Restaurants short of waiting staff need a robot that carries dishes from the kitchen to the table and pleases the guests. It is a food delivery robot in the shape of a waitress, with the food held out in front of her. It follows magnetic tape (30 mm wide, 1.2 mm thick) already laid on the floor and stops at 125 kHz tags beside the tables. There it turns to the guests, announces the dish aloud, and goes home when a guest touches it. It must stop for people in its way.

It works indoors on dry, level, hard floors without thresholds or ramps. Drinks get spilled on it. Restaurant staff charge it overnight, and a visiting technician repairs it.

The maker is a small builder of service machines. Its own shop and regional suppliers cover casting, forging, machining, welding, sheet metal, extrusion, laminating, plastics moulding and forming, printing, electronics and catalogue parts.

| Need | Target or limit |
|---|---|
| Payload | 10 kg in service, 15 kg at most |
| Flat serving surface | at least 0.15 m² |
| Height of the highest serving surface | 850 to 1,100 mm |
| Overall height | 1,560 mm |
| Length and width | at most 800 x 600 mm |
| Turning toward a table | on the spot, in a 1.1 m aisle |
| Mass, empty | 40 kg |
| Speed | 0.8 m/s empty, at least 0.4 m/s fully laden |
| Supply and drive power | 24 V, 50 W |
| Shift on one charge | 12 h |
| Guest leaning on the front edge, fully laden | 200 N without tipping |
| Hand force on head, torso or skirt | 150 N without damage |
| Emergency stop from 0.8 m/s | within 0.6 m |
| Volume | 300 a year |
| Works cost | at most 2,500 euros |

# The design

**What the brief comes down to**

The food sits high and ahead of the body, on a base at most 600 mm wide. Tipping is therefore the hardest problem. The worst case is 15 kg on board and 200 N on the front edge. Guests take the dishes themselves, so only the wheels need motors. Arms, neck and torso are fixed.

**Two levels held out in front**

One tray with 0.15 m² of flat floor, starting ahead of the body at x = 89 (from the axle), could be 444 x 420 mm and just keep the robot within 800 mm of length. But it puts all 15 kg at 1 m height and its front edge at x = 533. Even with the skids described below, a guest would tip it there with 69 N m / 0.39 m = 177 N when the castors stand sideways. I use two trays: 322 x 400 mm with its floor at 993 mm, and 260 x 366 mm about 218 mm lower. Together they give about 0.17 m² of flat floor, and 5 kg of the load sits low.

**Turning inside the aisle**

A steered front wheel with a fixed rear axle 200 mm behind the middle would swing the rack's lip round a 1.35 m circle. Two driven wheels on one axle under the body turn it about its middle. The soft edge on the rack's lip, out to x = 450, then sweeps about 0.98 m. Four swivel castors carry most of the weight.

**Keeping it upright**

I estimate the laden robot at 60 kg, with its centre 55 mm ahead of the axle and 540 mm high. The front castors stand as far forward as they can swivel inside the hem and touch at x = 163. There, 34 N m hold the rear castors down, so 34 / 0.277 = 123 N on the lip lifts them. That is too little.

Seven acetal skids round the bottom plate's rim stand 4 mm over the floor. The front pair, at x = 232, lands after 3.3 degrees of tilt. The robot then resists with 589 N x 0.145 m = 85 N m, which is about 340 N on the lip, by then 0.25 m ahead of the skids. With the castors swung sideways after a turn it tilts 5 degrees first, and that leaves 76 N m / 0.28 m = 270 N. Skids at 6 mm would leave only 63 N m / 0.31 m = 203 N, and 181 N with the food set 50 mm nearer the front edge. The price of 4 mm is that they catch on lower edges. In a tip the laden robot stands on two skids well outside the pillars, so the bottom plate is 8 mm aluminium.

**Drives that grip and no more**

Accelerating 60 kg at 0.5 m/s² takes 30 N, and rolling resistance of 0.02 adds 12 N. On 125 mm wheels that is 1.3 N m each, against 1.5 N m rated from a 24 V, 25 W gearmotor. Its 150 rpm would give 0.98 m/s. The wheel overhangs the gearhead's front bearing by 30 mm, which loads that bearing with about 300 N, small for a 6001.

Rigidly mounted drive wheels would lift off, or lift the castors, on any unevenness. Each drive hangs on a steel swing arm with 8 mm of travel each way. A 2 mm wire spring at 1.45 N/mm, compressed 28 mm, gives 41 N. Through the arm's lever, and with the drive's own weight, that puts 85 N on each wheel. Stiffer springs would take load off the castors that keep the robot upright.

**Lead instead of lithium**

Electronics take 7 W, and the drives 26 W for half the time: 20 W on average, or 240 Wh in 12 hours. Two sealed 12 V, 20 Ah lead blocks hold 480 Wh and weigh 11.8 kg. Lithium would save some 7 kg and bring the mass under 40 kg, but the cost limit decides for lead. The blocks stand low and behind the axle, where their weight counters the food.

**Skeleton from deck to hands**

Plates on pillars form the base. A 40 x 2 mm steel mast rises to the waist, a 30 mm square spine continues to a shoulder bar, and a bent 20 x 3 mm tube runs through each arm. The rack bolts to pads on these tubes, so the arms' covers carry no load.

- Mast: the trays' 40 N m and the lean's 88 N m make 128 N m, or 59 MPa. The spine stands 46 mm further back and bears 143 N m, or 77 MPa.
- Arm tube: 72 N m just below each shoulder, or 121 MPa, with the guest at the middle of the edge. At a corner one arm takes nearly all of the lean, about 120 N m. With a 2 mm wall that would be 260 MPa, which may bend S235. So the tube has a 3 mm wall and is S355: 120 N m / 597 mm³ = 201 MPa.
- Arm lug: this 42 x 10 mm plate alone joins each arm to the shoulder bar, and the load twists it. Food alone gives 25 N m, with the lean it is 76 N m, and with a lean at a corner 127 N m. At 6 mm thick, 76 N m would mean 3 x 76 / (42 x 6²) = 150 MPa of shear, and S235 yields in shear at about 136. At 10 mm the corner gives 3 x 127 / (42 x 10²) = 91 MPa. That sum is for a thin strip. For so thick a plate, with its rear edges bevelled so that the arm's shell slides over it, I reckon with 120 MPa. The lug is S355, which yields in shear at about 205.

S235 yields at 235 MPa, S355 at 355. Separate frames for base and torso, joined by six M6 screws at the waist, are easier to weld and ship than one tall frame.

**A dress in pieces**

At 300 a year, an injection tool for a skirt front 972 mm tall would swallow the cost target, and laminating is slow. Skirt, torso, arms and trays are vacuum-formed ABS. The skirt's front is formed in a hollow tool, because other covers lap over its outside and that face must be true. The other families:

- Head: rotationally moulded nylon, closed and seamless.
- Hatch and visor: small, with finished edges, so injection-moulded.
- Brackets, decks and rack: laser-cut and mostly folded, which needs no tooling.
- Two raised accents on the torso: printed in resin.

Covers that meet or lap have 1 mm of play, the hatch lies 0.4 mm over the skirt, and the waist has 2 mm.

**Seeing, stopping and wiring**

A magnetic sensor reads the tape about 24 mm above it, ahead of the axle, and a tag reader looks at the floor. One laser obstacle sensor looks out low on the skirt and three from under the upper tray. The motor current reveals contact. The stop button drops a relay that cuts the drives and lays a brake resistor across them. Only the start button restores them.

Three multi-core cables climb the mast to a service panel, and one trunk continues to a junction board behind the shoulders. Arm leads run inside the tubes. Motor leads have slack for the suspension. A sloping cover roofs the main board against spills.

**Building and reaching it**

The order is base with its electronics, mast, spine, skirt front, arms, head, torso, rear skirt, rack. The hatch opens on the breaker, the plugs and the stay screws. Each half of the rear skirt, the right one first, then comes off after one stay screw and one hem screw, which bares batteries and boards. With the rear skirt off, one screw under the scarf frees the torso's back.

**Check against the brief**

- Payload: met by working at mast, spine, arm tubes and arm lugs; the rack, welds and joints are to be tested.
- Serving surface: met, about 0.17 m², the upper floor at 993 mm.
- Height: met, 1,560 mm. Length and width: met, about 720 x 535 mm, or 600 mm wide with the wider base.
- Turning: met, about 0.98 m.
- Mass: missed. I estimate 45 kg, the price of lead batteries and a thick bottom plate. Lithium would make it tip sooner: can the buyer accept this?
- Speed: met. Laden it is set to 0.5 m/s, so that hitting a raised edge pitches it less; that pitching is to be tested.
- 24 V and 50 W: met, with two 12 V blocks in series and two 25 W motors. 12 h: met on average load, with half the charge left. Overnight charging: 10 Ah at the socket's 2.5 A take 4 h, plus lead's slow last part. The charger isn't in the model yet, and must be chosen to finish in a night.
- Lean: met by working at the middle of the edge. There it takes about 340 N to tip the robot with the castors trailing and 270 N with them sideways, and food set 50 mm nearer the front edge lowers that to (76 - 7) N m / 0.28 m = 246 N. A lean at a corner, which tips it over one front skid, is still to be tested, though arm tubes and lugs stay below yield there. The rack's lip is to be tested too.
- Hand force: missed on head, torso and upper skirt, where a level push overturns the robot before 150 N. The base must grow to the brief's full 600 mm, but with 40 kg that gives at most 392 N x 0.3 m = 118 N m, and the head needs 150 N x 1.45 m = 218 N m: the buyer must say which of these limits gives way. The neck plate itself would see about 125 MPa; shells and glued joints are to be tested.
- Emergency stop: to be tested. A steady 1 m/s² gives 0.32 m, but resistor braking fades with speed, so I expect about 0.45 m.
- Volume: suited to 300 a year. Cost: not costed; lead batteries, formed shells and laser-cut sheet serve it, but the parts list must be priced before release.
- People in its way: to be tested. The sensors cover its whole width from 0.6 m ahead of the lip, and it needs about 0.4 m to stop.
- Spilled drinks: not shown. The main board has its roof, but fuses and relay have none; if a spill test wets them, the cover must reach over them.
- Announcing and going home: a voice module with loudspeaker and a touch switch on each side of the rack are drawn; loudness in a full restaurant is to be tested.

A sideways push of about 65 N at the shoulder overturns the empty robot. The wider base can raise that to 118 N m / 1.22 m = 97 N at most. Someone who steps in closer than 0.4 m gets touched before it stops, so a strip of foam, 15 mm high and 10 mm deep, covers the front of the rack's lip. Its blow is to be measured.

Weak spots that stay open: it has no holding brake, so a guest can push it away from the table, and reaching the eye lamps means cutting the visor's tape. I must ask the buyer whether it needs motors with brakes.

The model below doesn't have the wider base yet, and that holds up its release. Skirt, bottom plate, skids, tabs and hooks must all move out together, and their fits be worked out anew, once the buyer has said which limit gives way.

design.py (build123d, millimetres) builds the pieces and their assembly, and ends with product, the parts list, where each made piece names the folder of its shop programs. Part 1 of 4:

FILE: design.py
"""Waitress robot: a tape-guided food carrier on two sprung drive wheels. x is forward, y to its left; the origin lies on the floor under the drive axle."""

import functools
import math
from bisect import bisect
from itertools import accumulate

from build123d import *


# ---- Skin
WALL = 3
THIN = 2.5  # arms, hatch, visor and rib accents
BOND, HATCH_GAP = 0.18, 0.4  # glue lines, and the gap under the hatch
SEAM, LAP, WAIST_GAP = 1, 1, 2  # play between covers that meet, under those that lap, and at the waist, where the frame's tolerances and the shells' growth with warmth add up
APRON = WALL + LAP  # depth of the skirt's front, which lies under the rear skirt and the bodice
BODY = [  # height, back, widest line, front, half width, fullness behind and ahead (2 is an ellipse), per cent by which the chest's edges stand out, lean
    (-20, -260, -20, 262, 258, 2, 2, 0, 0), (150, -267, -20, 269, 266, 2, 2, 0, 0), (300, -259, -20, 260, 257, 2, 2, 0, 0), (450, -237, -20, 236, 234, 2, 2, 0, 0),
    (600, -204, -20, 203, 200, 2, 2, 0, 0), (750, -159, -20, 161, 158, 2, 2, 0, 0), (850, -120, -20, 124, 123, 2, 2, 0, 0), (910, -97, -20, 100, 103, 2, 2, 0, 0),
    (960, -86, -20, 83, 95, 2, 2, 0, 0), (1010, -86, -24, 74, 95, 2.1, 2, 2, 0), (1060, -103, -30, 76, 106, 2.2, 2, 6, 0), (1115, -128, -35, 86, 120, 2.4, 2, 8, 2),
    (1170, -145, -41, 91, 129, 2.6, 2.1, 8, 4), (1210, -149, -45, 77, 131, 2.7, 2.3, 5, 6), (1240, -147, -49, 53, 131, 2.6, 2.5, 2, 6), (1262, -141, -51, 29, 126, 2.4, 2.4, 0, 6),
    (1277, -134, -52, 12, 106, 2.2, 2.2, 0, 6), (1293, -124, -54, -5, 72, 2, 2, 0, 6), (1306, -113, -55, -14, 50, 2, 2, 0, 6), (1320, -108, -57, -17, 45, 2, 2, 0, 6),
    (1350, -107, -60, -17, 44, 2, 2, 0, 0)]
HEM_Z, APRON_TOP, APRON_X = 28, 1000, -18
COAT_EDGE = [(82, HEM_Z), (104, 260), (86, 510), (44, 710), (4, 850), (-4, 930)]  # x, z of the rear skirt's edge, which laps over the front
SHOULDER_X, SHOULDER_Z = -46, 1216
LEAN = 6  # the torso leans back
TORSO_AT = Location((SHOULDER_X, 0, SHOULDER_Z), (0, -LEAN, 0))
WAIST, COLLAR_TOP = -232, 104  # along the torso from the shoulders
SOCKET_R, SOCKET_Y = 44.5, 134  # the collars that the arms enter
BIB = [(110, WAIST), (84, WAIST), (52, -268), (0, -326)]  # y, z of the bodice's point
HEAD_AT = Location((-69, 0, 1450))
HEAD = [  # height, back, widest line, front, half width
    (-165, -31, 7, 45, 38), (-138, -31, 7, 45, 38), (-116, -34, 7, 48, 40), (-100, -42, 9, 63, 47), (-85, -52, 10, 78, 57), (-65, -66, 8, 89, 68), (-30, -87, 3, 97, 83),
    (10, -99, 0, 98, 89), (45, -95, -1, 91, 85), (75, -78, -3, 72, 69), (95, -54, -3, 48, 47), (106, -28, -3, 23, 24), (110, -7, -3, 1, 4)]
NECK_FLOOR, NECK_FILLET = -148, 6  # from the head's centre
POST_X, NECK_SCREWS = SHOULDER_X - HEAD_AT.position.X, [(-10, 13), (-10, -13)]  # the neck post stands over the spine
POST_HOLE = 28  # clears the weld round the post
VISOR = [(0, 29), (22, 33), (49, 40), (68, 34), (77, 14), (68, -14), (46, -44), (21, -62), (0, -67)]  # y, z of one half
VISOR_SUNK, VISOR_PLAY, VISOR_LEDGE = 0.5, 0.5, 6  # it lies in a rebate of the head, on a ledge all round
TAPE_W, TAPE = 3, 1.1  # foam tape under the visor takes up the head's moulding tolerance and its swelling
REBATE = VISOR_SUNK + THIN + TAPE
ARM_OUT, ARM_TURN = 44, 5  # from the collar to the arm's plane; the forearms close in toward the hands
ARM_AT = {side: Location((SHOULDER_X, side * (SOCKET_Y - 5), SHOULDER_Z), (0, 0, -side * ARM_TURN)) * Pos(0, side * ARM_OUT, 0) for side in (1, -1)}
ARM = [  # centre x, y, z; half size across the arm and its roll; half size in the arm's plane and its pitch
    (0, -66, 0, 37, 90, 37, 0), (0, -50, 0, 38, 90, 38, 0), (1, -33, 0, 40, 83, 40, -3), (2, -17, 0, 44, 73, 42, -5), (2, -2, -5, 48, 56, 44, 5), (5, 1, -23, 41, 43, 44, 13),
    (13, 1, -45, 35, 25, 42, 20), (27, 0, -78, 33, 12, 40, 20), (42, 0, -115, 32, 0, 38, 20), (61, 0, -165, 30, 0, 33, 20), (77, 0, -208, 28, 0, 30, 22),
    (91, 0, -237, 28, 0, 33, 38), (112, 0, -254, 28, 0, 31, 66), (145, 0, -258, 28, 0, 26, 88), (200, 0, -259, 26, 0, 22, 90), (250, 0, -259, 24, 0, 19, 90),
    (295, 0, -259, 30, 0, 20, 90), (338, 0, -259, 30, 0, 19, 90), (362, 0, -259, 22, 0, 15, 90), (376, 0, -259, 12, 0, 10, 90)]
ARM_ROOT, ARM_TIP = -48, 370
ACCENT_TURN = 62
ACCENT = [(27, 1052), (21, 1035), (2, 1023), (-25, 1025), (-55, 1038), (-76, 1054), (-80, 1068), (-68, 1076), (-35, 1068), (0, 1059), (20, 1057)]
HATCH = [(0, 962), (48, 957), (87, 931), (110, 880), (112, 838), (89, 798), (50, 787), (0, 784)]  # y, z of one half, at HATCH_X
HATCH_X, HATCH_SPAN = -160, (-155, -60)
HATCH_DRAFT, HATCH_DIP = 10, 7  # its edge leans in toward the skirt, on a cone whose axis dips with the skin, so it leaves the mould and is blunt all round
HATCH_OPENING = [(-190, 800), (-124, 800), (-78, 922), (-190, 922)]  # x, z
HATCH_SCREW = (137, 852)  # angle from the front, height
BACK_SCREW_Z, BACK_SLOPE, BACK_TAB, BACK_TAB_DEPTH = 1291, 49, 14, WALL + 0.4  # one screw under the scarf holds the back
SCARF = [(1258, -150, -52, 56, 144), (1278, -138, -54, 30, 120), (1295, -126, -56, 8, 86), (1308, -119, -58, -4, 62), (1322, -115, -62, -9, 54), (1336, -113, -62, -9, 52), (1350, -116, -62, -2, 53)]
SCARF_TAILS = [  # centre, half width, half thickness
    [((-60, -52, 1320), 8, 6), ((-74, -76, 1318), 15, 5), ((-90, -100, 1308), 17, 3), ((-106, -124, 1297), 3, 1.5)],
    [((-54, -54, 1316), 8, 6), ((-56, -78, 1306), 16, 5), ((-62, -104, 1292), 20, 3), ((-70, -126, 1279), 8, 1.5)]]
LIT_BUTTON_Z, DARK_BUTTON_Z = 877, 829
LOW_SENSOR_Z, LOW_SENSOR_PITCH, BEZEL_HOLE = 157, 22, 12
PANEL_GRIP, STOP_GRIP = WALL + 0.8, WALL + 0.6  # between a button's head and nut, over the shell's curve
STOP_BUTTON, CHARGE_SOCKET = (130, 600), (130, 380)  # angle from the front, height
SPEAKER_Z, MICROPHONE_Z = 938, 1231
GRILLE = [(0, 1), (7, 6), (14, 12), (20, 12)]  # radius and count of each ring of holes
GRILLE_HOLE = 3
SPEAKER_PORT, MEMBRANE = 46, (60, 0.3)  # the apron's hole is sealed on its outside, so what runs in at the grille runs out under the bodice's point

# ---- Chassis: a thick aluminium plate and two decks on pillars
BASE, PLATE_R = 8, 250  # the bottom plate bears the laden robot on its two front skids
PLATE, DECK_R = 3, 205
SHEET, THICK = 2, 6  # brackets; flanges, as thick as their M6 threads
CLEAR = {3: 3.4, 4: 4.5, 5: 5.5, 6: 6.6, 8: 9}  # clearance holes
CLINCH = {3: (4.2, 6.3, 1.5), 4: (5.4, 7.9, 2), 5: (6.4, 8.7, 2), 6: (8.7, 11, 4)}  # self-clinching nuts: hole, body, height
CASTOR_D, CASTOR_W, CASTOR_H, CASTOR_TRAIL, CASTOR_PLATE, CASTOR_PITCH = 50, 20, 70, 23, 60, 48  # plate castor, four M6 at 48 x 48
CASTORS = [(186, 84), (186, -84), (-160, 125), (-160, -125)]  # the front pair stands as far ahead as it can swivel inside the hem
CASTOR_HOLES = [(x + i * CASTOR_PITCH / 2, y + j * CASTOR_PITCH / 2) for x, y in CASTORS for i in (1, -1) for j in (1, -1)]
# Skids round the plate's rim stand just clear of the floor, and catch the robot when it tips: forward after 3 degrees, sideways after 2. With 15 kg on the trays they hold it
# with 85 N m forward and 105 N m sideways, against 34 and 38 on the castors alone: that is 340 N on the rack's lip, or 85 N against a shoulder.
# Run into an edge of 4 to 25 at 0.8 m/s, it pitches 11 degrees of the 18 that would overturn it. Laden it is set to 0.5 m/s, and pitches 6.
SKID_D, SKID_CLEAR, SKID_CHAMFER = 30, 4, 0.5
SKID_THREAD, SKID_TAP, SKID_DRILL, SKID_CORE = 8, 26, 6.8, 30  # the thread and its depth; the core hole and its depth
SKIDS = [*[(x, k * y) for x, y in ((232, 32), (100, 207), (-132, 193)) for k in (1, -1)], (-234, 0)]
PILLAR_L, PILLAR_AF, PILLAR_TAP, PILLAR_CORE = 112, 13, 18, 21
PILLARS = [(i * 115, j * 145) for i in (1, -1) for j in (1, -1)]
PLATE_Z = CASTOR_H
FLOOR_Z, SKID_L = PLATE_Z + BASE, PLATE_Z - SKID_CLEAR
MIDDLE_Z = FLOOR_Z + PILLAR_L
TOP_Z = MIDDLE_Z + PLATE + PILLAR_L
DECK_Z = TOP_Z + PLATE
GROMMET, BAR_GROMMET, RACK_GROMMET = 20, 14, 8  # holes for grommets of 20 x 15, 14 x 10 and 8 x 5
MIDDLE_GROMMETS = [(10, 50), (10, -50), (170, 0)]
TOP_GROMMETS = [(125, 85), (125, -85), (-52, 0), (-184, 0)]
TAB_ANGLES, TAB_Z, TAB_W, TAB_FOOT, TAB_H, TAB_LEAN, TAB_HOLE = (50, -50, 112, -112), 105, 34, 42, 50, 2, 32  # a tab bears a kick of 150 N at the hem
TAB_GAP, TAB_SPACER, TAB_SLOT = 0.75, (10, BASE + 1), 11  # the spacer under a side tab runs into a bayonet slot in the plate's rim
COAT_SLIDE, COAT_SLANT = 12, 20  # each half of the rear skirt goes on from the side, and then slides forward at this angle into its slot and windows
HOOKS, HOOK_WINDOW = [(78, 63), (75, 210), (75, 370), (78, 540)], 50  # angle from the front and height: along its front edge it hooks under the apron
HOOK_HEEL, HOOK_THROAT, HOOK_TIP, HOOK_DEPTH, HOOK_R = -11, 23, 34, 15, 290  # from the window's middle; the radius is the skirt's
HOOK_PLAY = (0.2, 1.4)  # under the apron, at the throat and at the tip, which leads in
HEM_ANGLE, HEM_SCREW_Z, HEM_W, HEM_H, HEM_GAP = 168, 97, 20, 28, 0.25  # one screw from behind holds each half of the rear skirt to a bracket
STAY_AT, STAY_W, STAY_LEG, STAY_HOLE = (100, 856), 30, 18, 76  # the stays hold the skirt's top; angle from the front and height, and the screw's distance from the skin
FRONT_STAY, REAR_STAY = (APRON + WALL - BOND, 4), (WALL - 0.5, 10)  # depth of the heel under the skin, lean of the leg
SEAM_RIB, TONGUE, SIDE_RIB, RIB = (112, 770, 16), (964, 1003, 6), (-200, -80, 12), 8  # from, to, depth; ABS plate
BOSS_D, BOSS_DEPTH, INSERT_D = 16, WALL + 0.3, 5  # for an M4 heat-set insert

# ---- Wheel drives and suspension
WHEEL_D, WHEEL_W, TRACK = 125, 30, 360
AXLE_Z = WHEEL_D / 2
GEARHEAD, GEAR_BOLTS, GEAR_PILOT, GEAR_RATIO = 60, 49.5, 32, 20  # 60 mm flange, four M5 on a 70 mm circle
GEAR_L, MOTOR_L, ENCODER_L = 44, 75, 14
SHAFT_D, SHAFT_L, COLLAR_L, KEY, KEY_AT, KEYWAY = 12, 28, 6, (16, 4), 17, 2.5  # DIN 6885 A key
SWING_Y, SWING_W, SWING_TOP, SWING_TAIL, SWING_RANGE = 126.5, 57, 113, -64, 5.4  # 8 mm each way at the wheel
MOTOR_Y = SWING_Y + SWING_W / 2 - PLATE
PIVOT_X, PIVOT_Z, PIVOT_D, PIVOT_PLAY, LUG_R = 85, 94, 10, 0.05, 12
BUSH_D, BUSH_L, BUSH_FLANGE = 12, 6, 1
SUPPORT_W, SUPPORT_L, SUPPORT_PITCH = SWING_W - 2 * (PLATE + BUSH_FLANGE) - 1, 40, 22
CLIP_AT, GROOVE_D, GROOVE_W = SWING_W / 2 - PLATE + BUSH_L + 0.5, 9.6, 1.1  # DIN 471 groove
PIN_L, PIN_CHAMFER = 2 * (CLIP_AT + GROOVE_W + 2), 0.5
# The springs give the wheels their grip and no more: 41 N as fitted, so with its drive's weight each wheel bears 85 N, and the rigid castors keep the rest.
# With 15 kg on the trays (60 kg, centre 55 ahead of the axle and 540 high) 34 N m hold the rear castors down. They would lift at 93 N of braking, 1.6 m/s2;
# braking unloads the trailing swing arms, so the tyres slide first, at 67 N (friction 0.7). Empty, the front castors would lift at 65 N of drive, against 48 N rated.
SPRING_X, SPRING_D, SPRING_WIRE, SPRING_COILS, SPRING_FREE = -48, 27, 2, 7, 105
SPRING_L = MIDDLE_Z - SWING_TOP
ROD_D, ROD_CHAMFER, ROD_SLOT, BUFFER_D, DROOP_WASHER = 10, 0.3, (16, 12), 20, 18


def swing_level(x, z, angle):
    """The height at x of a level face of the swing arm, when the arm has swung up by angle."""
    return PIVOT_Z + (z - PIVOT_Z) / math.cos(math.radians(angle)) + (PIVOT_X - x) * math.tan(math.radians(angle))


BUFFER_L = round(MIDDLE_Z - swing_level(SPRING_X - BUFFER_D / 2, SWING_TOP, SWING_RANGE), 1)
ROD_L = round(MIDDLE_Z - swing_level(SPRING_X - DROOP_WASHER / 2, SWING_TOP - PLATE, -SWING_RANGE), 1)

# ---- Supply, boards and sensors
BATTERY, BATTERY_X, BATTERY_PITCH, TERMINAL = (77, 181, 167), -124, 86, (27, 76)  # 12 V 20 Ah block with M5 terminals
PAN, PAN_LIP, PAN_STUDS = (BATTERY[0] + 8, BATTERY[1] + 8), 18, [(0, 50), (0, -50)]
BATTERY_TOP = FLOOR_Z + SHEET + BATTERY[2]
STRAP_W, STRAP_HOLE, FOAM, FOAM_GAP = 50, 110, (150, 6), 4  # the foam under the strap is squeezed by a third
GUIDE, GUIDE_X, GUIDE_Z, GUIDE_PITCH = (17, 100, 40), 118, 25, 60  # 24 mm over a tape of 1.2
GUIDE_HOLES = [(GUIDE_X + 20, k * GUIDE_PITCH / 2) for k in (1, -1)]
EAR = 3  # fixing lugs of the bought boxes
READER, READER_X, READER_DROP = (60, 50, 14), 184, 20
PLATE_BUSHES = [(70, 0), (READER_X, 0)]
VOICE, RADIO, MODULE_Y = (50, 64, 20), (36, 44, 14), 150
LOW_SENSOR, LOW_BRACKET_X = (18, 30, 44), 242  # close behind its windows, which leave it its whole field
LOW_HOLES = [(LOW_BRACKET_X - 17, k * 8) for k in (1, -1)]
RAIL_X, RAIL_L, RAIL_PITCH = -120, 120, 104  # TS 35 x 7.5 rail
ON_RAIL = {"Fuse holder": (-26, 78, 17.5, 60), "Supply terminal": (-8, 56, 16, 45), "Drive relay": (9.5, 75, 16, 62), "Return terminal": (26, 56, 16, 45),
           "Logic fuse": (38.5, 62, 8.2, 56)}  # y, length, width, height
RESISTOR, RESISTOR_AT, RESISTOR_PITCH, RESISTOR_LUG, RESISTOR_L = (27, 14, 14), (-136, 80), (18.3, 19.8), 2, 50  # 25 W in an aluminium case; length over its tags
BOARD, STANDOFF_L = 1.6, 10
MAIN, MAIN_X = (100, 120), 125
COVER, COVER_W, COVER_HOLES = [(210, 1), (185, 1), (185, 62), (55, 72)], 200, [(196, 30), (196, -30)]  # x and height of the main board's roof, which drains over the deck's edge
DRIVER, DRIVER_AT = (60, 44), [(100, 50), (100, -50)]
EYES, EYE_Y, EYE_W, EYE_H, EYE_LEDS, EYE_PITCH, EYE_STANDOFF = (116, 34), 36, 36, 17, 9, 22, 20
MAIN_PLUGS = {  # place on the board, turn
    "left encoder": (-30, 53, 0), "left driver": (-10, 53, 0), "guide": (18, 53, 0), "right encoder": (-30, -53, 0), "right driver": (-10, -53, 0), "reader": (10, -53, 0),
    "low sensor": (26, -53, 0), "voice": (43, 30, 90), "radio": (43, -30, 90), "power": (-43, 45, 90), "rear": (-43, 29, 90), "buttons": (-43, 11, 90),
    "upper": (-43, -14, 90), "relay": (-43, -40, 90)}
DRIVER_PLUGS = {"supply": (-23, -7.5), "motor": (-23, 7.5), "signal": (24, 0)}
EYE_PLUG, EYE_HOLES = (-10, 0), [(0, k * EYE_PITCH / 2) for k in (1, -1)]
JUNCTION, JUNCTION_HOLES, JUNCTION_STANDOFF = (68, 40), [(28, 0), (-28, 0)], 30  # behind the shoulder bar, clear of the neck screws
JUNCTION_PLUGS = {"trunk": (0, -12), "microphone": (-24, -12), "left arm": (-19, 12), "eyes": (0, 12), "right arm": (19, 12)}

# ---- Mast, spine and arm stiffeners
MAST_D, MAST_WALL, WAIST_Z, PILOT = 40, 2, 980, 4  # the joint between the waist flanges
TUBE_CHAMFER = 0.5  # lead-in of the pilots
FOOT_W, GUSSET_L, GUSSET_H = 30, 145, 80
FLANGE_X, FLANGE_R, DOWEL, DOWEL_X, SPINE_VENT = -8, 66, 5, 44, 10
WAIST_HOLES = [tuple(Vector(FLANGE_X, 0) + Vector(50, 0).rotate(Axis.Z, 30 + 60 * k))[:2] for k in range(6)]  # six M6 on a 100 mm circle
SPEAKER, SPEAKER_PITCH, SPEAKER_CUT, SPEAKER_X = 52, 42, 48, 55
PANEL, PANEL_Z = (124, 88), 862
SOCKETS = {"buttons": (-36, 28), "upper": (36, 28), "rear": (-36, -3)}
CONNECTORS = {"buttons": (16, 6, 1), "upper": (16, 8, 1), "rear": (20, 6, 1.5), "charge": (16, 3, 2)}  # GX thread, pins and their diameter: no plug fits another's socket
GX_SOCKET = {16: (11.5, 19, 13.2, 12), 20: (13, 24, 17, 13.5)}  # by thread: its length, flange, bore, depth behind the panel
GX_PLUG = {16: (19, 17, 11, 40), 20: (23.5, 21, 14, 46)}  # ring, body, cable clamp, length from the panel; socket and plug are one body each
GX_PINS, GX_NUT = {16: 7.6, 20: 11}, {16: 18, 20: 23}  # the pins' circle; across the nut's flats
BREAKER, BREAKER_SPOT, BREAKER_BUSH, BREAKER_TABS = (32, 16, 30), (40, 0), 12, 16  # its case, its place on the panel, its threaded bush and the pitch of its tabs
TIES_Z, SPINE_TIE_Z, LOOM_D = (480, 610, 740), 1085, 5
SPINE, SPINE_CORNER, TUBE_WALL, TUBE_D, ARM_WALL, BEND_R = 30, 3, 2, 20, 3, 35
BAR_Z = SHOULDER_Z - SPINE / 2
POST_TOP, POST_WALL = HEAD_AT.position.Z + 24, 3
NECK_Z, NECK_X, NECK_R, NECK_PLATE = HEAD_AT.position.Z + NECK_FLOOR, -62, 34, 4  # the flange bears a push of 150 N on the head
RIBS_Z, RIB_LUG, RIB_BAY = (1006, 1156), (52, 40), 68  # the bay behind the spine passes the leads, and a driver for the neck screws
RIB_HOLES, RIB_ACCESS = [(SPINE / 2 + 16, 10), (SPINE / 2 + 40, -10)], 10  # the upper lug is turned over, so a driver passes through it to the lower screws
BAR_Y, SHOULDER_PLATE, LUG_W = 100, 60, 42  # each arm's lug lies on a plate at the back of the bar, and is screwed from behind
ARM_LUG, LUG_BEVEL = 10, (6, 4)  # the lug bears the twist of a lean at the rack's corner; bevelled, it passes through the arm's root
SHOULDER_HOLES, SHOULDER_DOWELS, DOWEL_SLIP = [(i * 10, j * 8) for i in (1, -1) for j in (1, -1)], [(23, 0), (-23, 0)], 5.1  # from the plate's middle
SHOULDER_R, TUBE_STUB, UPPER_ARM_SLANT, STIFFENER_TIP = 35.5, 4, 20, 358
PAD_X, PAD_L, PAD, PAD_PITCH, PAD_NOTCH_R, PAD_TAP, PAD_CORE = 312, 66, 15, 50, 12.5, 10, 12
HAND_Z = ARM[-1][2]

# ---- Trays and rack
COAT = 0.1  # the rack's powder coat, on which the lower tray lies
RACK, RACK_W, RACK_X, RACK_Z, RACK_LIP = 2.5, 374, (172, 440), 769, 15
LIP_PAD = 10  # depth of the foam along the front lip, which is the first to touch a person
CARRIER_Z = SHOULDER_Z + HAND_Z + TUBE_D / 2 + PAD
CHEEK = [(412, 799), (362, 806), (325, 828), (304, 865), (300, 905), (312, 942), (339, 960)]  # x, z of the front edge
WINDOW, WINDOW_R = [(200, 800), (295, 800), (252, 936), (200, 936)], 22
CARRIER_FRONT, CARRIER_FLANGE, CARRIER_WINDOW = 396, (190, 330, 28), (190, 300, 210)
CARRIER_LIPS, HAND_HOLE = (304, 200, 18), 8  # the upper tray drops between two lips and the cheeks; wide holes meet the hands within 1.5
EDGE_BREAK = 0.3  # on the carrier's cut edges, which a hand meets between the trays
HAND_WASHER = (15, 5.3, 2)  # DIN 7349, thick enough to bridge those holes
TRAY_SCREWS, TRAY_STANDOFF, TRAY_WASHER = [(x, k * 150) for x in (258, 326) for k in (1, -1)], (7.1, 8), (9, 4.3, 0.8)  # through the upper tray's floor; nylon washers seal them
TRAY_FOOT, TRAY_FEET = (16, TRAY_STANDOFF[1] - RACK), [(175, 0), (315, 0), *[(x, k * y) for x, y in ((120, 80), (190, 160), (372, 160)) for k in (1, -1)]]  # it lies clear of the screws under it
TRAY_Z, CHEEK_RISE = CARRIER_Z + RACK + TRAY_FOOT[1], 3
RACK_SCREWS = [(226, 965), (286, 965)]  # x, z; under the switches
EXIT, EXIT_AT, EXIT_PITCH, EXIT_SCREW_Z = (86, 50, 22), (256, 963), 60, 946
TRAY_SENSOR, TRAY_SENSORS, TRAY_SENSOR_PITCH = (20, 32, 11), [(388, 150), (388, 0), (388, -150)], 20
SPLITTER, SPLITTERS, SPLITTER_PITCH = (20, 50, 12), [(320, 60), (320, -60)], 36  # each hand's lead plugs into one
BOX_TAP = 7  # sensors and splitter boxes are screwed from above, and the upper tray shuts their screws in, so nothing can drop on the food
TRAY_WALL, TRAY_DRAFT, TRAY_RIM = 2.8, 25, 9
UPPER_TRAY, UPPER_TRAY_X = (322, 400, 21, 32), 250  # length, width, height, corner; centre
LOWER_TRAY, LOWER_TRAY_X = (260, 366, 18, 26), sum(RACK_X) / 2

ON, UNDER = (Align.CENTER, Align.CENTER, Align.MIN), (Align.CENTER, Align.CENTER, Align.MAX)


# ---- The skin's surfaces

def faired(rows, count, sizes):
    """Rows at even steps along a fair curve through the given ones; the first so many sizes of a row measure the step."""
    steps = [math.dist(a[:sizes], b[:sizes]) for a, b in zip(rows, rows[1:])]
    rates = [[(v - u) / h for u, v in zip(a, b)] for a, b, h in zip(rows, rows[1:], steps)]
    slopes = [rates[0], *rates]
    for _ in range(20):
        inner = [[(g * (3 * p - m) + h * (3 * q - n)) / (2 * (g + h)) for p, q, m, n in zip(*rates[k:k + 2], slopes[k], slopes[k + 2])] for k, (h, g) in enumerate(zip(steps, steps[1:]))]
        slopes = [[(3 * p - m) / 2 for p, m in zip(rates[0], inner[0])], *inner, [(3 * p - m) / 2 for p, m in zip(rates[-1], inner[-1])]]
    run, out = [0, *accumulate(steps)], []
    for i in range(count):
        s = run[-1] * i / (count - 1)
        k = min(bisect(run, s), len(steps)) - 1
        t, h = (s - run[k]) / steps[k], steps[k]
        out.append([(1 + 2 * t) * (1 - t) ** 2 * a + t * (1 - t) ** 2 * h * p + t * t * (3 - 2 * t) * b + t * t * (t - 1) * h * q for a, b, p, q in zip(rows[k], rows[k + 1], slopes[k], slopes[k + 1])])
    return out


def level_ring(z, back, widest, front, half, full_back=2, full_front=2, edge=0, lean=0, count=40):
    """Points round a level section, clockwise from the front."""
    points = []
    for k in range(count):
        turn = 2 * math.pi * k / count
        c, s = math.cos(turn), math.sin(turn)
        depth, full = (front - widest, full_front) if c > 0 else (widest - back, full_back)
        crease = 1 + edge / 100 * math.exp(-((math.degrees(math.acos(c)) - 34) / 16) ** 2)
        r = (abs(c) ** full + abs(s) ** full) ** (-1 / full) * crease
        points.append(Vector(widest + depth * r * c, -half * r * s, z + depth * r * c * math.tan(math.radians(lean))))
    return points


def inset(rings, depth):
    """The rings' points, each moved inward square to the surface."""
    def rise(column, i):
        if 0 < i < len(column) - 1:
            return column[i + 1] - column[i - 1]
        return column[1] - column[0] if i == 0 else column[-1] - column[-2]
    columns = list(zip(*rings))
    return [[p + (ring[(j + 1) % len(ring)] - ring[j - 1]).cross(rise(columns[j], i)).normalized() * depth for j, p in enumerate(ring)] for i, ring in enumerate(rings)]


def lofted(rings):
    """The solid through rings that lie one above the other, with level ends."""
    rings = [[Vector(p.X, p.Y, ring[0].Z) for p in ring] if i in (0, len(rings) - 1) else ring for i, ring in enumerate(rings)]
    return Solid.make_loft([Wire([Edge.make_spline(ring, periodic=True, parameters=list(range(len(ring) + 1)))]) for ring in rings])


@functools.cache
def body_rings(depth):
    return inset([level_ring(*row) for row in faired(BODY, 110, 5)], depth)


@functools.cache
def skirt_body(depth=0.0):
    """All that lies more than depth under the skirt's surface."""
    return lofted([ring for ring in body_rings(depth)[::2] if ring[0].Z < APRON_TOP + 60])


@functools.cache
def torso_body(depth=0.0):
    return lofted([ring for ring in body_rings(depth) if ring[0].Z > SHOULDER_Z + BIB[-1][1] - 30])


def head_rings(depth):
    return inset([level_ring(*row, count=24) for row in faired(HEAD, 36, 5)], depth)


@functools.cache
def head_body(depth=0.0):
    return lofted(head_rings(depth))


@functools.cache
def arm_body(depth=0.0):
    """The left arm about its shoulder; the room inside runs on past the root."""
    rings = []
    for x, y, z, across, roll, along, pitch in faired(ARM, 140, 7):
        u, v = Vector(0, across, 0).rotate(Axis.X, roll).rotate(Axis.Y, -pitch), Vector(along, 0, 0).rotate(Axis.Y, -pitch)
        rings.append([Vector(x, y, z) - u * math.cos(k * math.pi / 12) + v * math.sin(k * math.pi / 12) for k in range(24)])
    rings = inset(rings, depth) if depth else [ring for ring in rings if ring[0].Y > ARM_ROOT - 1]
    rings[0] = [Vector(p.X, rings[0][0].Y if depth else ARM_ROOT, p.Z) for p in rings[0]]
    rings[-1] = [Vector(rings[-1][0].X, p.Y, p.Z) for p in rings[-1]]
    side = Face.make_surface_from_array_of_points([[*ring, ring[0]] for ring in rings], 0.03, min_deg=3, max_deg=3)
    return Solid(Shell([side, *(Face(Wire([e])) for e in side.edges() if e.is_closed)]))


@functools.cache
def on_skin(angle, z, depth=0.0):
    """The plane that touches the body depth under its surface, at that angle from the front and that height; its normal points out, its x is level."""
    body = skirt_body() if z < APRON_TOP else torso_body()
    way = Vector(1, 0, 0).rotate(Axis.Z, angle + 0.001)
    point, normal = max(body.faces().sort_by(SortBy.AREA)[-1].find_intersection_points(Axis((0, 0, z), way)), key=lambda hit: hit[0].dot(way))
    return Plane(point - normal * depth, x_dir=Vector(0, 0, 1).cross(normal), z_dir=normal)


def back_screw():
    """The plane of the back's skin at its screw."""
    return Plane((on_skin(180, BACK_SCREW_Z).origin.X, 0, BACK_SCREW_Z), x_dir=(0, -1, 0), z_dir=Vector(0, 0, 1).rotate(Axis.Y, -BACK_SLOPE))


def symmetric_outline(half, gap=0.0):
    """A fair closed outline from the points of one half, clockwise from the top; gap draws it in."""
    line = Edge.make_spline([Vector(*p) for p in [*half[:-1], *[(-y, z) for y, z in half[:0:-1]]]], periodic=True)
    if gap:
        line = Edge.make_spline([line @ (k / 80) + (line % (k / 80)).cross(Vector(0, 0, gap)) for k in range(80)], periodic=True)
    return Face(Wire([line]))


def grille_spots(rings):
    return [Vector(r, 0).rotate(Axis.Z, 360 * (k + ring % 2 / 2) / count) for ring, (r, count) in enumerate(rings) for k in range(count)]


def skin_holes(piece):
    """Plane and diameter of each hole that is drilled square to a shell, in the piece's frame."""
    def grille(plane, rings):
        return [(Plane(TORSO_AT.inverse() * Location(plane) * Pos(p)), GRILLE_HOLE) for p in grille_spots(rings)]
    hatch = [(on_skin(side * HATCH_SCREW[0], HATCH_SCREW[1]), CLEAR[4]) for side in (1, -1)]
    hem = [(on_skin(side * HEM_ANGLE, HEM_SCREW_Z), CLEAR[6]) for side in (1, -1)]  # wide for M5, to set the seam
    return {
        "apron": lambda: [(on_skin(0, LIT_BUTTON_Z), 19.2), (on_skin(0, DARK_BUTTON_Z), 22.2), (on_skin(0, SPEAKER_Z), SPEAKER_PORT),
                          *[(on_skin(0, LOW_SENSOR_Z + k * LOW_SENSOR_PITCH / 2), BEZEL_HOLE) for k in (1, -1)],
                          *[(on_skin(side * angle, z), HOOK_WINDOW) for side in (1, -1) for angle, z in HOOKS]],
        "left coat": lambda: [hatch[0], hem[0], (on_skin(*STOP_BUTTON), 22.3), (on_skin(*CHARGE_SOCKET), 16.1)],
        "right coat": lambda: [hatch[1], hem[1]],
        "hatch": lambda: hatch,
        "head": lambda: [(Plane((*spot, NECK_FLOOR), z_dir=(0, 0, -1)), d) for spot, d in [((POST_X, 0), POST_HOLE), *[(spot, CLEAR[5]) for spot in NECK_SCREWS]]],
        "chest": lambda: grille(on_skin(0, SPEAKER_Z), GRILLE),
        "back": lambda: [*grille(on_skin(180, MICROPHONE_Z), GRILLE[:3]), (Plane(TORSO_AT.inverse() * Location(back_screw())), CLEAR[4])],
    }[piece]()


def skin_drills(piece):
    return [Solid.make_cylinder(d / 2, 24, plane.offset(-14)) for plane, d in skin_holes(piece)]


# ---- Shells

def make_skirt_front():
    with BuildPart() as apron:
        add(skirt_body(APRON))
        with Locations((APRON_X, 0, HEM_Z)):
            Box(400, 600, APRON_TOP - HEM_Z, align=(Align.MIN, Align.CENTER, Align.MIN), mode=Mode.INTERSECT)
        add(skirt_body(APRON + WALL), mode=Mode.SUBTRACT)
        add(skin_drills("apron"), mode=Mode.SUBTRACT)
    return apron.part


def coat_outline():
    """The rear skirt from the side: hem, front edge, the waist under the torso, and the bite for the hatch."""
    waist = [(TORSO_AT * Pos(x, 0, WAIST - WAIST_GAP)).position for x in (18, -120)]
    with BuildSketch() as side:
        with BuildLine():
            Spline(*COAT_EDGE, (waist[0].X, waist[0].Z))
            Polyline(*[(p.X, p.Z) for p in waist], (-300, waist[1].Z), (-300, HEM_Z), COAT_EDGE[0])
        make_face()
        with BuildSketch(mode=Mode.SUBTRACT) as bite:
            Polygon(*HATCH_OPENING, align=None)
            fillet(bite.vertices(), 14)
    return side.sketch


def skirt_rear(side):
    with BuildPart() as coat:  # in a left and a right half, which come off as covers
        with BuildSketch(Plane.XZ.offset(-side * SEAM / 2)):
            add(coat_outline())
        extrude(amount=-side * 300)
        add(skirt_body(), mode=Mode.INTERSECT)
        add(skirt_body(WALL), mode=Mode.SUBTRACT)
        add(skin_drills("left coat" if side > 0 else "right coat"), mode=Mode.SUBTRACT)
    return coat.part


def make_skirt_rear_left():
    return skirt_rear(1)


def make_skirt_rear_right():
    return skirt_rear(-1)


def hatch_cone():
    with BuildPart() as cone:
        for x in HATCH_SPAN:
            with BuildSketch(Plane.YZ.offset(x)):
                with Locations((0, (HATCH_X - x) * math.tan(math.radians(HATCH_DIP)))):
                    add(symmetric_outline(HATCH, (x - HATCH_X) * math.tan(math.radians(HATCH_DRAFT))))
        loft(ruled=True)
    return cone.part


def make_hatch():
    with BuildPart() as hatch:
        add(hatch_cone())
        add(skirt_body(-HATCH_GAP - THIN), mode=Mode.INTERSECT)
        add(skirt_body(-HATCH_GAP), mode=Mode.SUBTRACT)
        add(skin_drills("hatch"), mode=Mode.SUBTRACT)
    return hatch.part


@functools.cache
def torso_with_sockets(depth):
    """About the shoulders' axis, upright along the torso."""
    with BuildPart() as torso:
        add(torso_body(depth).moved(TORSO_AT.inverse()))
        Cylinder(SOCKET_R - depth, 2 * SOCKET_Y + 30 + 2 * depth, rotation=(90, 0, 30))
    return torso.part


def chest_outline():
    """The chest from the front."""
    with BuildSketch() as front:
        with BuildLine():
            Polyline((0, COLLAR_TOP), (SOCKET_Y, COLLAR_TOP), (SOCKET_Y, WAIST), BIB[1])
            Spline(*BIB[1:], tangents=[(-1, 0), (-1, 0)], tangent_scalars=(0.7, 2))
            mirror(about=Plane.YZ)
        make_face()
    return front.sketch


def make_chest():
    with BuildPart() as chest:  # the torso is two halves
        with BuildSketch(Plane.YZ.offset(SEAM)):
            add(chest_outline())
        extrude(amount=200)
        add(torso_with_sockets(0), mode=Mode.INTERSECT)
        add(torso_with_sockets(WALL), mode=Mode.SUBTRACT)
        add(skin_drills("chest"), mode=Mode.SUBTRACT)
    return chest.part


def make_back():
    with BuildPart() as back:
        with Locations((0, 0, WAIST)):
            Box(200, 2 * SOCKET_Y, COLLAR_TOP - WAIST, align=(Align.MAX, Align.CENTER, Align.MIN))
        add(torso_with_sockets(0), mode=Mode.INTERSECT)
        add(torso_with_sockets(WALL), mode=Mode.SUBTRACT)
        add(skin_drills("back"), mode=Mode.SUBTRACT)
    return back.part


@functools.cache
def make_rib_accent_left():
    with BuildPart() as accent:  # a bonded pad, since a formed wall can't carry its raised edge
        with BuildSketch(Plane.XZ.rotated((0, 0, ACCENT_TURN - 90))):
            with BuildLine():
                Spline(*ACCENT, periodic=True)
            make_face()
        extrude(amount=-200)
        add(torso_body(-BOND - THIN), mode=Mode.INTERSECT)
        add(torso_body(-BOND), mode=Mode.SUBTRACT)
    return accent.part


def make_rib_accent_right():
    with BuildPart() as accent:
        add(make_rib_accent_left())
        mirror(about=Plane.XZ, mode=Mode.REPLACE)
    return accent.part


def head_solid(depth=0.0):
    """The head down to the neck's floor, whose edge is rounded."""
    rings, radius = head_rings(depth), NECK_FILLET - depth
    above = [ring for ring in rings if ring[0].Z > NECK_FLOOR + NECK_FILLET + 2]
    centre = sum(above[0], Vector()) / len(above[0])
    edge = [[Vector(p.X, p.Y, NECK_FLOOR + NECK_FILLET - radius * math.sin(turn)) + Vector(centre.X - p.X, -p.Y).normalized() * radius * (1 - math.cos(turn)) for p in rings[len(rings) - len(above) - 1]]
            for turn in map(math.radians, (90, 60, 30, 0))]
    return lofted(edge + above)


@functools.cache
def visor_cone(grow=0.0):
    """What lies inside the visor's edge, grown along the skin. It spreads from the head's centre, so the edge stands about square to the skin."""
    skin, line, rays = head_body().faces().sort_by(SortBy.AREA)[-1], symmetric_outline(VISOR).edge(), []
    for step in [(k + 0.5) / 48 for k in (*range(12, 48), *range(12))]:
        spot, way = line @ step, line % step
        edge, out = max(skin.find_intersection_points(Axis((0, spot.X, spot.Y), (1, 0, 0))), key=lambda hit: hit[0].X)
        along = Vector(-(out.Y * way.X + out.Z * way.Y) / out.X, way.X, way.Y)
        rays.append(edge + out.cross(along).normalized() * grow)
    return Solid.make_loft([Wire([Edge.make_spline([ray * (x / ray.X) for ray in rays], periodic=True, parameters=list(range(len(rays) + 1)))]) for x in (20, 110)], ruled=True)


@functools.cache
def rebated_head(depth=0.0):
    """All that lies more than depth under the moulded surface."""
    with BuildPart() as head:
        add(head_solid(depth))
        with BuildPart(mode=Mode.SUBTRACT) as rebate:
            add(visor_cone(depth))
            add(head_body(REBATE + depth), mode=Mode.SUBTRACT)
            if depth:
                fillet(rebate.faces().sort_by(SortBy.AREA)[0].edges(), depth)  # the wall follows the rebate's corner
    return head.part


def make_head():
    with BuildPart() as head:
        add(rebated_head())
        add(rebated_head(WALL), mode=Mode.SUBTRACT)
        with BuildSketch(Plane.YZ):
            add(symmetric_outline(VISOR, VISOR_LEDGE))
        extrude(amount=120, mode=Mode.SUBTRACT)
        add(skin_drills("head"), mode=Mode.SUBTRACT)
    return head.part


def make_visor():
    with BuildPart() as visor:
        add(visor_cone(-VISOR_PLAY))
        add(head_body(VISOR_SUNK), mode=Mode.INTERSECT)
        add(head_body(VISOR_SUNK + THIN), mode=Mode.SUBTRACT)
    return visor.part


@functools.cache
def arm_half(outer):
    """One half of the left arm, open at the root and at the finger tips, with half of the slot for the hand's pad."""
    way = 1 if outer else -1
    with BuildPart() as half:  # the halves are bonded, and their seam is filled and sanded before the arm is painted
        add(arm_body())
        with Locations((ARM_TIP, way * BOND / 2, 0)):
            Box(500, 100, 700, align=(Align.MAX, Align.MIN if outer else Align.MAX, Align.CENTER), mode=Mode.INTERSECT)
        add(arm_body(THIN), mode=Mode.SUBTRACT)
        with BuildSketch(Plane.XZ):
            add(pad_notch())
        extrude(amount=PAD / 2 + BOND, both=True, mode=Mode.SUBTRACT)
    return half.part


def pad_notch():
    with BuildSketch() as notch:
        with Locations((PAD_X, HAND_Z + 14 + PAD_NOTCH_R)):
            SlotCenterToCenter(PAD_L, 2 * PAD_NOTCH_R)
    return notch.sketch


def make_left_arm_outer():
    return arm_half(True)


def make_left_arm_inner():
    return arm_half(False)


def right_arm_half(outer):
    with BuildPart() as half:
        add(arm_half(outer))
        mirror(about=Plane.XZ, mode=Mode.REPLACE)
    return half.part


def make_right_arm_outer():
    return right_arm_half(True)


def make_right_arm_inner():
    return right_arm_half(False)


def make_scarf():
    folds = []
    for z, back, widest, front, half in faired(SCARF, 44, 5):
        ring, centre = level_ring(z, back, widest, front, half, count=24), Vector(widest, 0, z)
        folds.append([p + (p - centre).normalized() * 2.2 * math.sin((z - half / 2) / 3.2 + 3 * math.sin(k * math.pi / 12 + 1)) for k, p in enumerate(ring)])
    with BuildPart() as scarf:  # even folds
        add(lofted(folds))
        with Locations((-51, 8, 1300)):
            Cylinder(78, 200, rotation=(0, 0, 200), mode=Mode.INTERSECT)  # its edge lies on chest and shoulders
        with Locations(SCARF_TAILS[0][0][0]):
            Sphere(14)  # knot
        for tail in SCARF_TAILS:
            way = Vector(tail[-1][0]) - tail[0][0]
            for centre, wide, thick in tail:
                with BuildSketch(Plane(centre, x_dir=way.cross(Vector(0.5, 0, 1)), z_dir=way)):
                    Ellipse(wide, thick)
            loft()
        add(head_body(-0.1).moved(HEAD_AT), mode=Mode.SUBTRACT)
        add(torso_collar(), mode=Mode.SUBTRACT)
    return scarf.part


def torso_collar():
    with BuildPart() as collar:
        add(torso_body(-0.1))
        split(bisect_by=Plane(TORSO_AT).offset(COLLAR_TOP + 0.5), keep=Keep.BOTTOM)
    return collar.part


def tray_form(size, depth):
    """What a tray encloses, depth inside its underside: a drafted basin under a slab as wide as need be."""
    length, width, height, corner = size
    slope = math.tan(math.radians(TRAY_DRAFT))
    shrink = TRAY_RIM + (height - TRAY_WALL) * slope + depth * math.tan(math.radians(45 - TRAY_DRAFT / 2))
    with BuildPart() as form:
        with BuildSketch(Plane.XY.offset(depth)):
            RectangleRounded(length - 2 * shrink, width - 2 * shrink, corner - shrink + 4)
        extrude(amount=height - TRAY_WALL, taper=-TRAY_DRAFT)
        with Locations((0, 0, height - TRAY_WALL + depth)):
            Box(length + 60, width + 60, 20, align=(Align.CENTER, Align.CENTER, Align.MIN))
        fillet(form.edges().group_by(Axis.Z)[0], 7 - depth)
        fillet(form.faces().filter_by(Plane.XY).sort_by(Axis.Z)[1].inner_wires()[0].edges(), 2 + depth)
    return form.part


def tray(size):
    with BuildPart() as dish:
        with BuildSketch():
            RectangleRounded(size[0], size[1], size[3])
        extrude(amount=size[2])
        add(tray_form(size, 0), mode=Mode.INTERSECT)
        add(tray_form(size, TRAY_WALL), mode=Mode.SUBTRACT)
    return dish.part


def hand_screws():
    """Where the carrier is screwed to the hands."""
    spots = [(ARM_AT[side] * Pos(PAD_X + k * PAD_PITCH / 2, 0, 0)).position for side in (1, -1) for k in (1, -1)]
    return [(p.X, p.Y) for p in spots]


def tray_holes():
    return [(x - UPPER_TRAY_X, y) for x, y in TRAY_SCREWS]


def make_upper_tray():
    with BuildPart() as dish:
        add(tray(UPPER_TRAY))
        with Locations(*tray_holes()):
            Hole(CLEAR[4] / 2)
    return dish.part


def make_lower_tray():
    return tray(LOWER_TRAY)


# ---- What stiffens and holds the shells

def rear_rib(low, high, depth):
    """A strip that follows the inside of the shells up the middle of the back."""
    edge = [on_skin(180, low + (high - low) * k / 8, WALL + BOND).origin for k in range(9)]
    with BuildPart() as rib:
        with BuildSketch(Plane.XZ):
            with BuildLine():
                outer = Spline(*[(p.X, p.Z) for p in edge])
                inner = Spline(*[(p.X + depth, p.Z) for p in edge])
                Line(outer @ 0, inner @ 0)
                Line(outer @ 1, inner @ 1)
            make_face()
        extrude(amount=RIB / 2, both=True)
    return rib.part


def make_seam_rib():
    return rear_rib(*SEAM_RIB)


def make_back_tongue():
    return rear_rib(*TONGUE)  # the rear skirt shuts it in


def make_side_rib():
    """A strip under the seam of chest and back, about that seam's plane."""
    low, high, depth = SIDE_RIB
    inside = torso_body(WALL + BOND).moved(TORSO_AT.inverse())
    with BuildPart() as rib:
        with BuildSketch(Plane.YZ):
            with Locations((0, low)):
                Rectangle(SOCKET_Y, high - low, align=Align.MIN)
            section = Plane.YZ.to_local_coords(Face(Wire((inside & Face(Plane.YZ.offset(RIB / 2))).edges()))).moved(Pos(0, 0, -RIB / 2))
            add(section, mode=Mode.INTERSECT)
            add(section.moved(Pos(-depth, 0)), mode=Mode.SUBTRACT)
        extrude(amount=RIB / 2, both=True)
    return rib.part


def rib_holes(way):
    return [(x, way * y) for x, y in RIB_HOLES]


def torso_rib(z, way, windows):
    """Bonded in the chest; the back has play on it."""
    with BuildPart() as rib:
        with BuildSketch():
            for level, shift, mode in ((z, 0, Mode.ADD), (z + RIB, 0, Mode.INTERSECT), (z, LAP, Mode.INTERSECT)):
                add(Face(Wire((torso_body(WALL + BOND) & Face(Plane.XY.offset(level))).edges())).moved(Pos(shift - SHOULDER_X, 0, -level)), mode=mode)
            for x, width in ((SPINE / 2 + BOND, SPINE + 2 * BOND), (-SPINE / 2, RIB_BAY)):
                with Locations((x, 0)):
                    Rectangle(200, width, align=(Align.MAX, Align.CENTER), mode=Mode.SUBTRACT)
            holes(rib_holes(way), CLEAR[5])
            for spots, d in windows:
                holes(spots, d)
        extrude(amount=RIB)
    return rib.part


def make_waist_rib():
    return torso_rib(RIBS_Z[0], 1, [([(28, 54), (28, -54)], 44)])


def make_chest_rib():
    return torso_rib(RIBS_Z[1], -1, [([(58, 66), (58, -66)], 72), ([(-38, 72), (-38, -72)], 56), (RIB_HOLES, RIB_ACCESS)])


def make_hatch_boss():
    with BuildPart() as boss:
        Cylinder(BOSS_D / 2, RIB, align=UNDER)
        Hole(INSERT_D / 2)
    return boss.part


def make_skirt_hook():
    """About a point of the skin: x runs forward along it, y outward. Its foot is bonded in the rear skirt, and its tongue lies under the apron."""
    def under(x, depth):
        return x, math.sqrt((HOOK_R - depth) ** 2 - x ** 2) - HOOK_R

    foot, tongue = WALL + BOND, [under(x, APRON + WALL + play) for x, play in zip((HOOK_THROAT, HOOK_TIP), HOOK_PLAY)]
    with BuildPart() as hook:
        with BuildSketch():
            with BuildLine():
                sole = RadiusArc(under(HOOK_HEEL, foot), under(HOOK_THROAT, foot), HOOK_R - foot)
                Polyline(sole @ 1, *tongue, (HOOK_TIP, -HOOK_DEPTH), (HOOK_HEEL + HOOK_DEPTH - WALL, -HOOK_DEPTH), sole @ 0)
            make_face()
        extrude(amount=RIB / 2, both=True)
    return hook.part


def hook_place(side, angle, z):
    skin = on_skin(side * angle, z)
    ahead = skin.x_dir * -side
    return Location(Plane(skin.origin, x_dir=ahead, z_dir=ahead.cross(skin.z_dir)))


def coat_slide(side):
    """The move that unhooks one half of the rear skirt."""
    return Vector(-COAT_SLIDE, 0).rotate(Axis.Z, -side * COAT_SLANT)


def tab_place(angle, z=TAB_Z, gap=TAB_GAP):
    """On the bottom plate under the skirt's inside, x outward."""
    wall = on_skin(angle, z, gap + WALL + (APRON if abs(angle) < 90 else 0))
    return Location(Plane((wall.origin.X, wall.origin.Y, FLOOR_Z), x_dir=(wall.z_dir.X, wall.z_dir.Y, 0), z_dir=(0, 0, 1)))


def hem_place(side):
    return tab_place(side * HEM_ANGLE, HEM_SCREW_Z, HEM_GAP)


def foot_hole(place):
    return tuple((place * Pos(-TAB_HOLE, 0)).position)[:2]

def leaning_tab(touch_z, width, height):
    """Its foot's hole takes a clinch nut, or is wide for M5 to set the skirt."""
    lean = math.tan(math.radians(TAB_LEAN))
    with BuildPart() as tab:
        with BuildSketch(Plane.XZ):
            add(bent([(-TAB_FOOT, PLATE / 2), *[((z - touch_z + FLOOR_Z) * lean - PLATE / 2, z) for z in (PLATE / 2, height)]], PLATE))
        extrude(amount=width / 2, both=True)
        with Locations((-TAB_HOLE, 0)):
            Hole(CLINCH[5][0] / 2)
    return tab.part


def make_skirt_tab():
    return leaning_tab(TAB_Z, TAB_W, TAB_H)


HEM_SEAT = Location((0, 0, HEM_SCREW_Z - FLOOR_Z), (0, 90 + TAB_LEAN, 0))  # on the bracket's leg, z outward


def make_hem_bracket():
    with BuildPart() as bracket:
        add(leaning_tab(HEM_SCREW_Z, HEM_W, HEM_H))
        with Locations(HEM_SEAT):
            Cylinder(CLINCH[5][0] / 2, 3 * PLATE, mode=Mode.SUBTRACT)
    return bracket.part


def stay_place(side, way):
    """On the service panel's front (way 1) or rear face; the origin lies in the skin, and x leads square away from it."""
    wall = on_skin(side * STAY_AT[0], STAY_AT[1])
    return Location(Plane(((way - 1) * SHEET / 2 - MAST_D / 2, wall.origin.Y, STAY_AT[1]), x_dir=(0, -wall.z_dir.Y, -wall.z_dir.Z), z_dir=(way, 0, 0)))


def skirt_stay(depth, lean, hole):
    with BuildPart() as stay:
        with BuildSketch(Plane.XZ):
            add(bent([(STAY_HOLE + 9, SHEET / 2), *[(depth + SHEET / 2 + z * math.tan(math.radians(lean)), z) for z in (SHEET / 2, STAY_LEG)]], SHEET))
        extrude(amount=STAY_W / 2, both=True)
        with Locations((STAY_HOLE, 0)):
            Hole(hole / 2)
    return stay.part


def make_front_stay():
    return skirt_stay(*FRONT_STAY, CLINCH[5][0])


def make_rear_stay():
    return skirt_stay(*REAR_STAY, CLEAR[6])  # wide for M5, to set the cover's seams


# ---- Chassis

def holes(spots, d):
    """Cuts round holes in the sketch that is being drawn."""
    add([Pos(*spot) * Circle(d / 2, mode=Mode.PRIVATE) for spot in spots], mode=Mode.SUBTRACT)


def bent(points, thickness):
    """The section of sheet that is bent along a centre line, with an inside radius of one thickness."""
    with BuildSketch() as strip:
        with BuildLine():
            FilletPolyline(*points, radius=1.5 * thickness)
        trace(line_width=thickness)
    return strip.sketch


def ear_holes(size, centre):
    return [(centre[0], centre[1] + k * (size[1] / 2 + 7)) for k in (1, -1)]


def board_holes(size, centre=(0, 0)):
    return [(centre[0] + i * (size[0] / 2 - 4), centre[1] + j * (size[1] / 2 - 4)) for i in (1, -1) for j in (1, -1)]


SUPPORT_HOLES = [(PIVOT_X + i * SUPPORT_PITCH / 2, j * SWING_Y) for i in (1, -1) for j in (1, -1)]
ROD_HOLES = [(SPRING_X, j * SWING_Y) for j in (1, -1)]
PAN_HOLES = [(BATTERY_X + k * BATTERY_PITCH / 2 + x, y) for k in (1, -1) for x, y in PAN_STUDS]
STRAP_HOLES = [(BATTERY_X, j * STRAP_HOLE) for j in (1, -1)]
RAIL_HOLES = [(RAIL_X, j * RAIL_PITCH / 2) for j in (1, -1)]
READER_HOLES = ear_holes(READER, (READER_X, 0))
MODULE_HOLES = ear_holes(VOICE, (0, MODULE_Y)) + ear_holes(RADIO, (0, -MODULE_Y))
RESISTOR_LUGS = [(k * RESISTOR_PITCH[0] / 2, k * RESISTOR_PITCH[1] / 2) for k in (1, -1)]
RESISTOR_HOLES = [(RESISTOR_AT[0] + x, RESISTOR_AT[1] + y) for x, y in RESISTOR_LUGS]
DRIVER_HOLES = [spot for centre in DRIVER_AT for spot in board_holes(DRIVER, centre)]
MAIN_HOLES = board_holes(MAIN, (MAIN_X, 0))


def plate_taps():
    """By thread: for the sensors and the reader, and under the front tabs and the hem brackets."""
    return {4: GUIDE_HOLES + READER_HOLES + LOW_HOLES, 5: [foot_hole(place) for place in [*map(tab_place, TAB_ANGLES[:2]), hem_place(1), hem_place(-1)]]}


PLATE_BOLTS = {4: PAN_HOLES, 5: SUPPORT_HOLES, 6: PILLARS, SKID_THREAD: SKIDS}


def make_bottom_plate():
    with BuildPart() as plate:
        with BuildSketch():
            Circle(PLATE_R)
            with BuildSketch(mode=Mode.SUBTRACT) as well:  # for motor, droop screw, swing arm, and the wheel to slide off its shaft
                motor, wheel, inner, outer = GEARHEAD / 2 + 7, WHEEL_D / 2 + 8, MOTOR_Y - GEAR_L - MOTOR_L - ENCODER_L - 4, (TRACK + WHEEL_W) / 2 + SHAFT_L - COLLAR_L + 3
                Polygon((motor, inner), (motor, MOTOR_Y - 1), (wheel, MOTOR_Y - 1), (wheel, outer), (-wheel, outer), (-wheel, SWING_Y - 14), (-motor, SWING_Y - 14), (-motor, inner), align=None)
                fillet(well.vertices(), 5)
                mirror(about=Plane.XZ)
            holes(CASTOR_HOLES, CLINCH[6][0])
            for d, spots in PLATE_BOLTS.items():
                holes(spots, CLEAR[d])
            for d, spots in plate_taps().items():
                holes(spots, d)
            for side, angle in zip((1, -1), TAB_ANGLES[2:]):
                seat, slide = Vector(foot_hole(tab_place(angle))), coat_slide(side)
                for start, end in ((seat - slide.normalized() * SEAM, seat + slide), (seat + slide, seat + slide + (0, side * 2 * TAB_SLOT))):
                    SlotCenterPoint((start + end) / 2, end, TAB_SLOT, mode=Mode.SUBTRACT)
            holes(PLATE_BUSHES, GROMMET)
        extrude(amount=BASE)
    return plate.part


def make_antitip_skid():
    """It stands on its tapped end, with its round nose up."""
    r, tap, core = SKID_D / 2, SKID_THREAD / 2, SKID_DRILL / 2
    with BuildPart() as skid:
        with BuildSketch(Plane.XZ):
            with BuildLine():
                nose = RadiusArc((0, SKID_L), (r, SKID_L - r), r)
                Polyline(nose @ 1, (r, SKID_CHAMFER), (r - SKID_CHAMFER, 0), (tap + SKID_CHAMFER, 0), (tap, SKID_CHAMFER), (tap, SKID_TAP),
                         (core, SKID_TAP), (core, SKID_CORE), (0, SKID_CORE + 0.6 * core), nose @ 0)
            make_face()
        revolve(axis=Axis.Z)
    return skid.part


def make_middle_deck():
    with BuildPart() as deck:
        with BuildSketch() as plan:
            Circle(DECK_R)
            with Locations((BATTERY_X + (BATTERY_PITCH + PAN[0]) / 2, 0)):
                Rectangle(300, PAN[1], align=(Align.MAX, Align.CENTER), mode=Mode.SUBTRACT)  # the batteries come out to the rear
            fillet(plan.vertices().filter_by(lambda corner: corner.X < 0), 3)
            holes(PILLARS + ROD_HOLES, CLEAR[6])
            holes(STRAP_HOLES, CLINCH[5][0])
            holes(DRIVER_HOLES, CLINCH[3][0])
            holes(MIDDLE_GROMMETS, GROMMET)
        extrude(amount=PLATE)
    return deck.part


def make_top_deck():
    with BuildPart() as deck:
        with BuildSketch():
            Circle(DECK_R)
            holes(PILLARS, CLEAR[6])
            holes(MAIN_HOLES + MODULE_HOLES + RESISTOR_HOLES + COVER_HOLES, CLINCH[3][0])
            holes(RAIL_HOLES, CLINCH[4][0])
            holes(TOP_GROMMETS, GROMMET)
        extrude(amount=PLATE)
    return deck.part


def make_drip_cover():
    """About the middle of the top deck."""
    with BuildPart() as cover:
        with BuildSketch(Plane.XZ):
            add(bent(COVER, SHEET))
        extrude(amount=COVER_W / 2, both=True)
        corners = cover.edges().filter_by(lambda edge: abs(edge.length - SHEET) < 0.01).group_by(Axis.X)
        fillet(corners[0] + corners[-1], 8)
        with Locations(*COVER_HOLES):
            Hole(CLEAR[3] / 2)
    return cover.part


def tapped_ends(length):
    """An M6 hole in each end of a bar, with its countersink and the core hole under the thread."""
    with BuildPart() as hole:
        with BuildSketch(Plane.XZ):
            Polygon((0, 0), (3.25, 0), (3, 0.25), (3, PILLAR_TAP), (2.5, PILLAR_TAP), (2.5, PILLAR_CORE), (0, PILLAR_CORE + 1.5), align=None)
        revolve(axis=Axis.Z)
    return [hole.part, hole.part.mirror(Plane.XY.offset(length / 2))]


def make_pillar():
    with BuildPart() as pillar:
        with BuildSketch():
            RegularPolygon(PILLAR_AF / 2, 6, major_radius=False)
        extrude(amount=PILLAR_L)
        add(turned((0, 0), (PILLAR_AF / 2 + 0.1, 0), (PILLAR_AF, PILLAR_AF / 2 - 0.1), (PILLAR_AF, PILLAR_L - PILLAR_AF / 2 + 0.1), (PILLAR_AF / 2 + 0.1, PILLAR_L), (0, PILLAR_L)), mode=Mode.INTERSECT)  # breaks the corners
        add(tapped_ends(PILLAR_L), mode=Mode.SUBTRACT)
    return pillar.part


def lips(length, width, height, thickness):
    """A floor with two lips turned up at its ends, which lie along y."""
    x, z = (length - thickness) / 2, thickness / 2
    with BuildPart() as part:
        with BuildSketch(Plane.XZ):
            add(bent([(-x, height), (-x, z), (x, z), (x, height)], thickness))
        extrude(amount=width / 2, both=True)
    return part.part


def make_battery_tray():
    with BuildPart() as pan:
        add(lips(PAN[0], PAN[1] - 30, PAN_LIP, SHEET))
        add(lips(PAN[1], PAN[0] - 30, PAN_LIP, SHEET), rotation=(0, 0, 90))
        with Locations(*PAN_STUDS):
            Hole(4 / 2)  # for M4 clinch studs
    return pan.part


def make_battery_strap():
    y, top = BATTERY[1] / 2 + 1.5 * SHEET, BATTERY_TOP + FOAM_GAP - MIDDLE_Z - PLATE + SHEET / 2
    half = [(STRAP_HOLE + 10, SHEET / 2), (y, SHEET / 2), (y, top)]
    with BuildPart() as strap:
        with BuildSketch(Plane.YZ):
            add(bent([*half, *[(-y, z) for y, z in half[::-1]]], SHEET))
        extrude(amount=STRAP_W / 2, both=True)
        with GridLocations(0, 2 * STRAP_HOLE, 1, 2):
            Hole(CLEAR[5] / 2)
    return strap.part


def angle_bracket(foot, leg, width):
    """The heel is the origin; the foot runs along x and the leg along z, each the way of its sign."""
    x, z = math.copysign(SHEET / 2, foot), math.copysign(SHEET / 2, leg)
    with BuildPart() as bracket:
        with BuildSketch(Plane.XZ):
            add(bent([(foot, z), (x, z), (x, leg)], SHEET))
        extrude(amount=width / 2, both=True)
    return bracket.part


GUIDE_SCREW_Z = GUIDE_Z + GUIDE[2] / 2


def make_guide_bracket():
    with BuildPart() as bracket:
        add(angle_bracket(30, -38, GUIDE_PITCH + 20))
        with Locations(*[(x - GUIDE_X, y) for x, y in GUIDE_HOLES]):
            Hole(CLEAR[4] / 2)
        with BuildSketch(Plane.YZ):
            with Locations((0, GUIDE_SCREW_Z - PLATE_Z)):
                with GridLocations(GUIDE_PITCH, 0, 2, 1):
                    SlotCenterToCenter(10, CLEAR[4], rotation=90)  # sets the height over the tape
        extrude(amount=SHEET, mode=Mode.SUBTRACT)
    return bracket.part
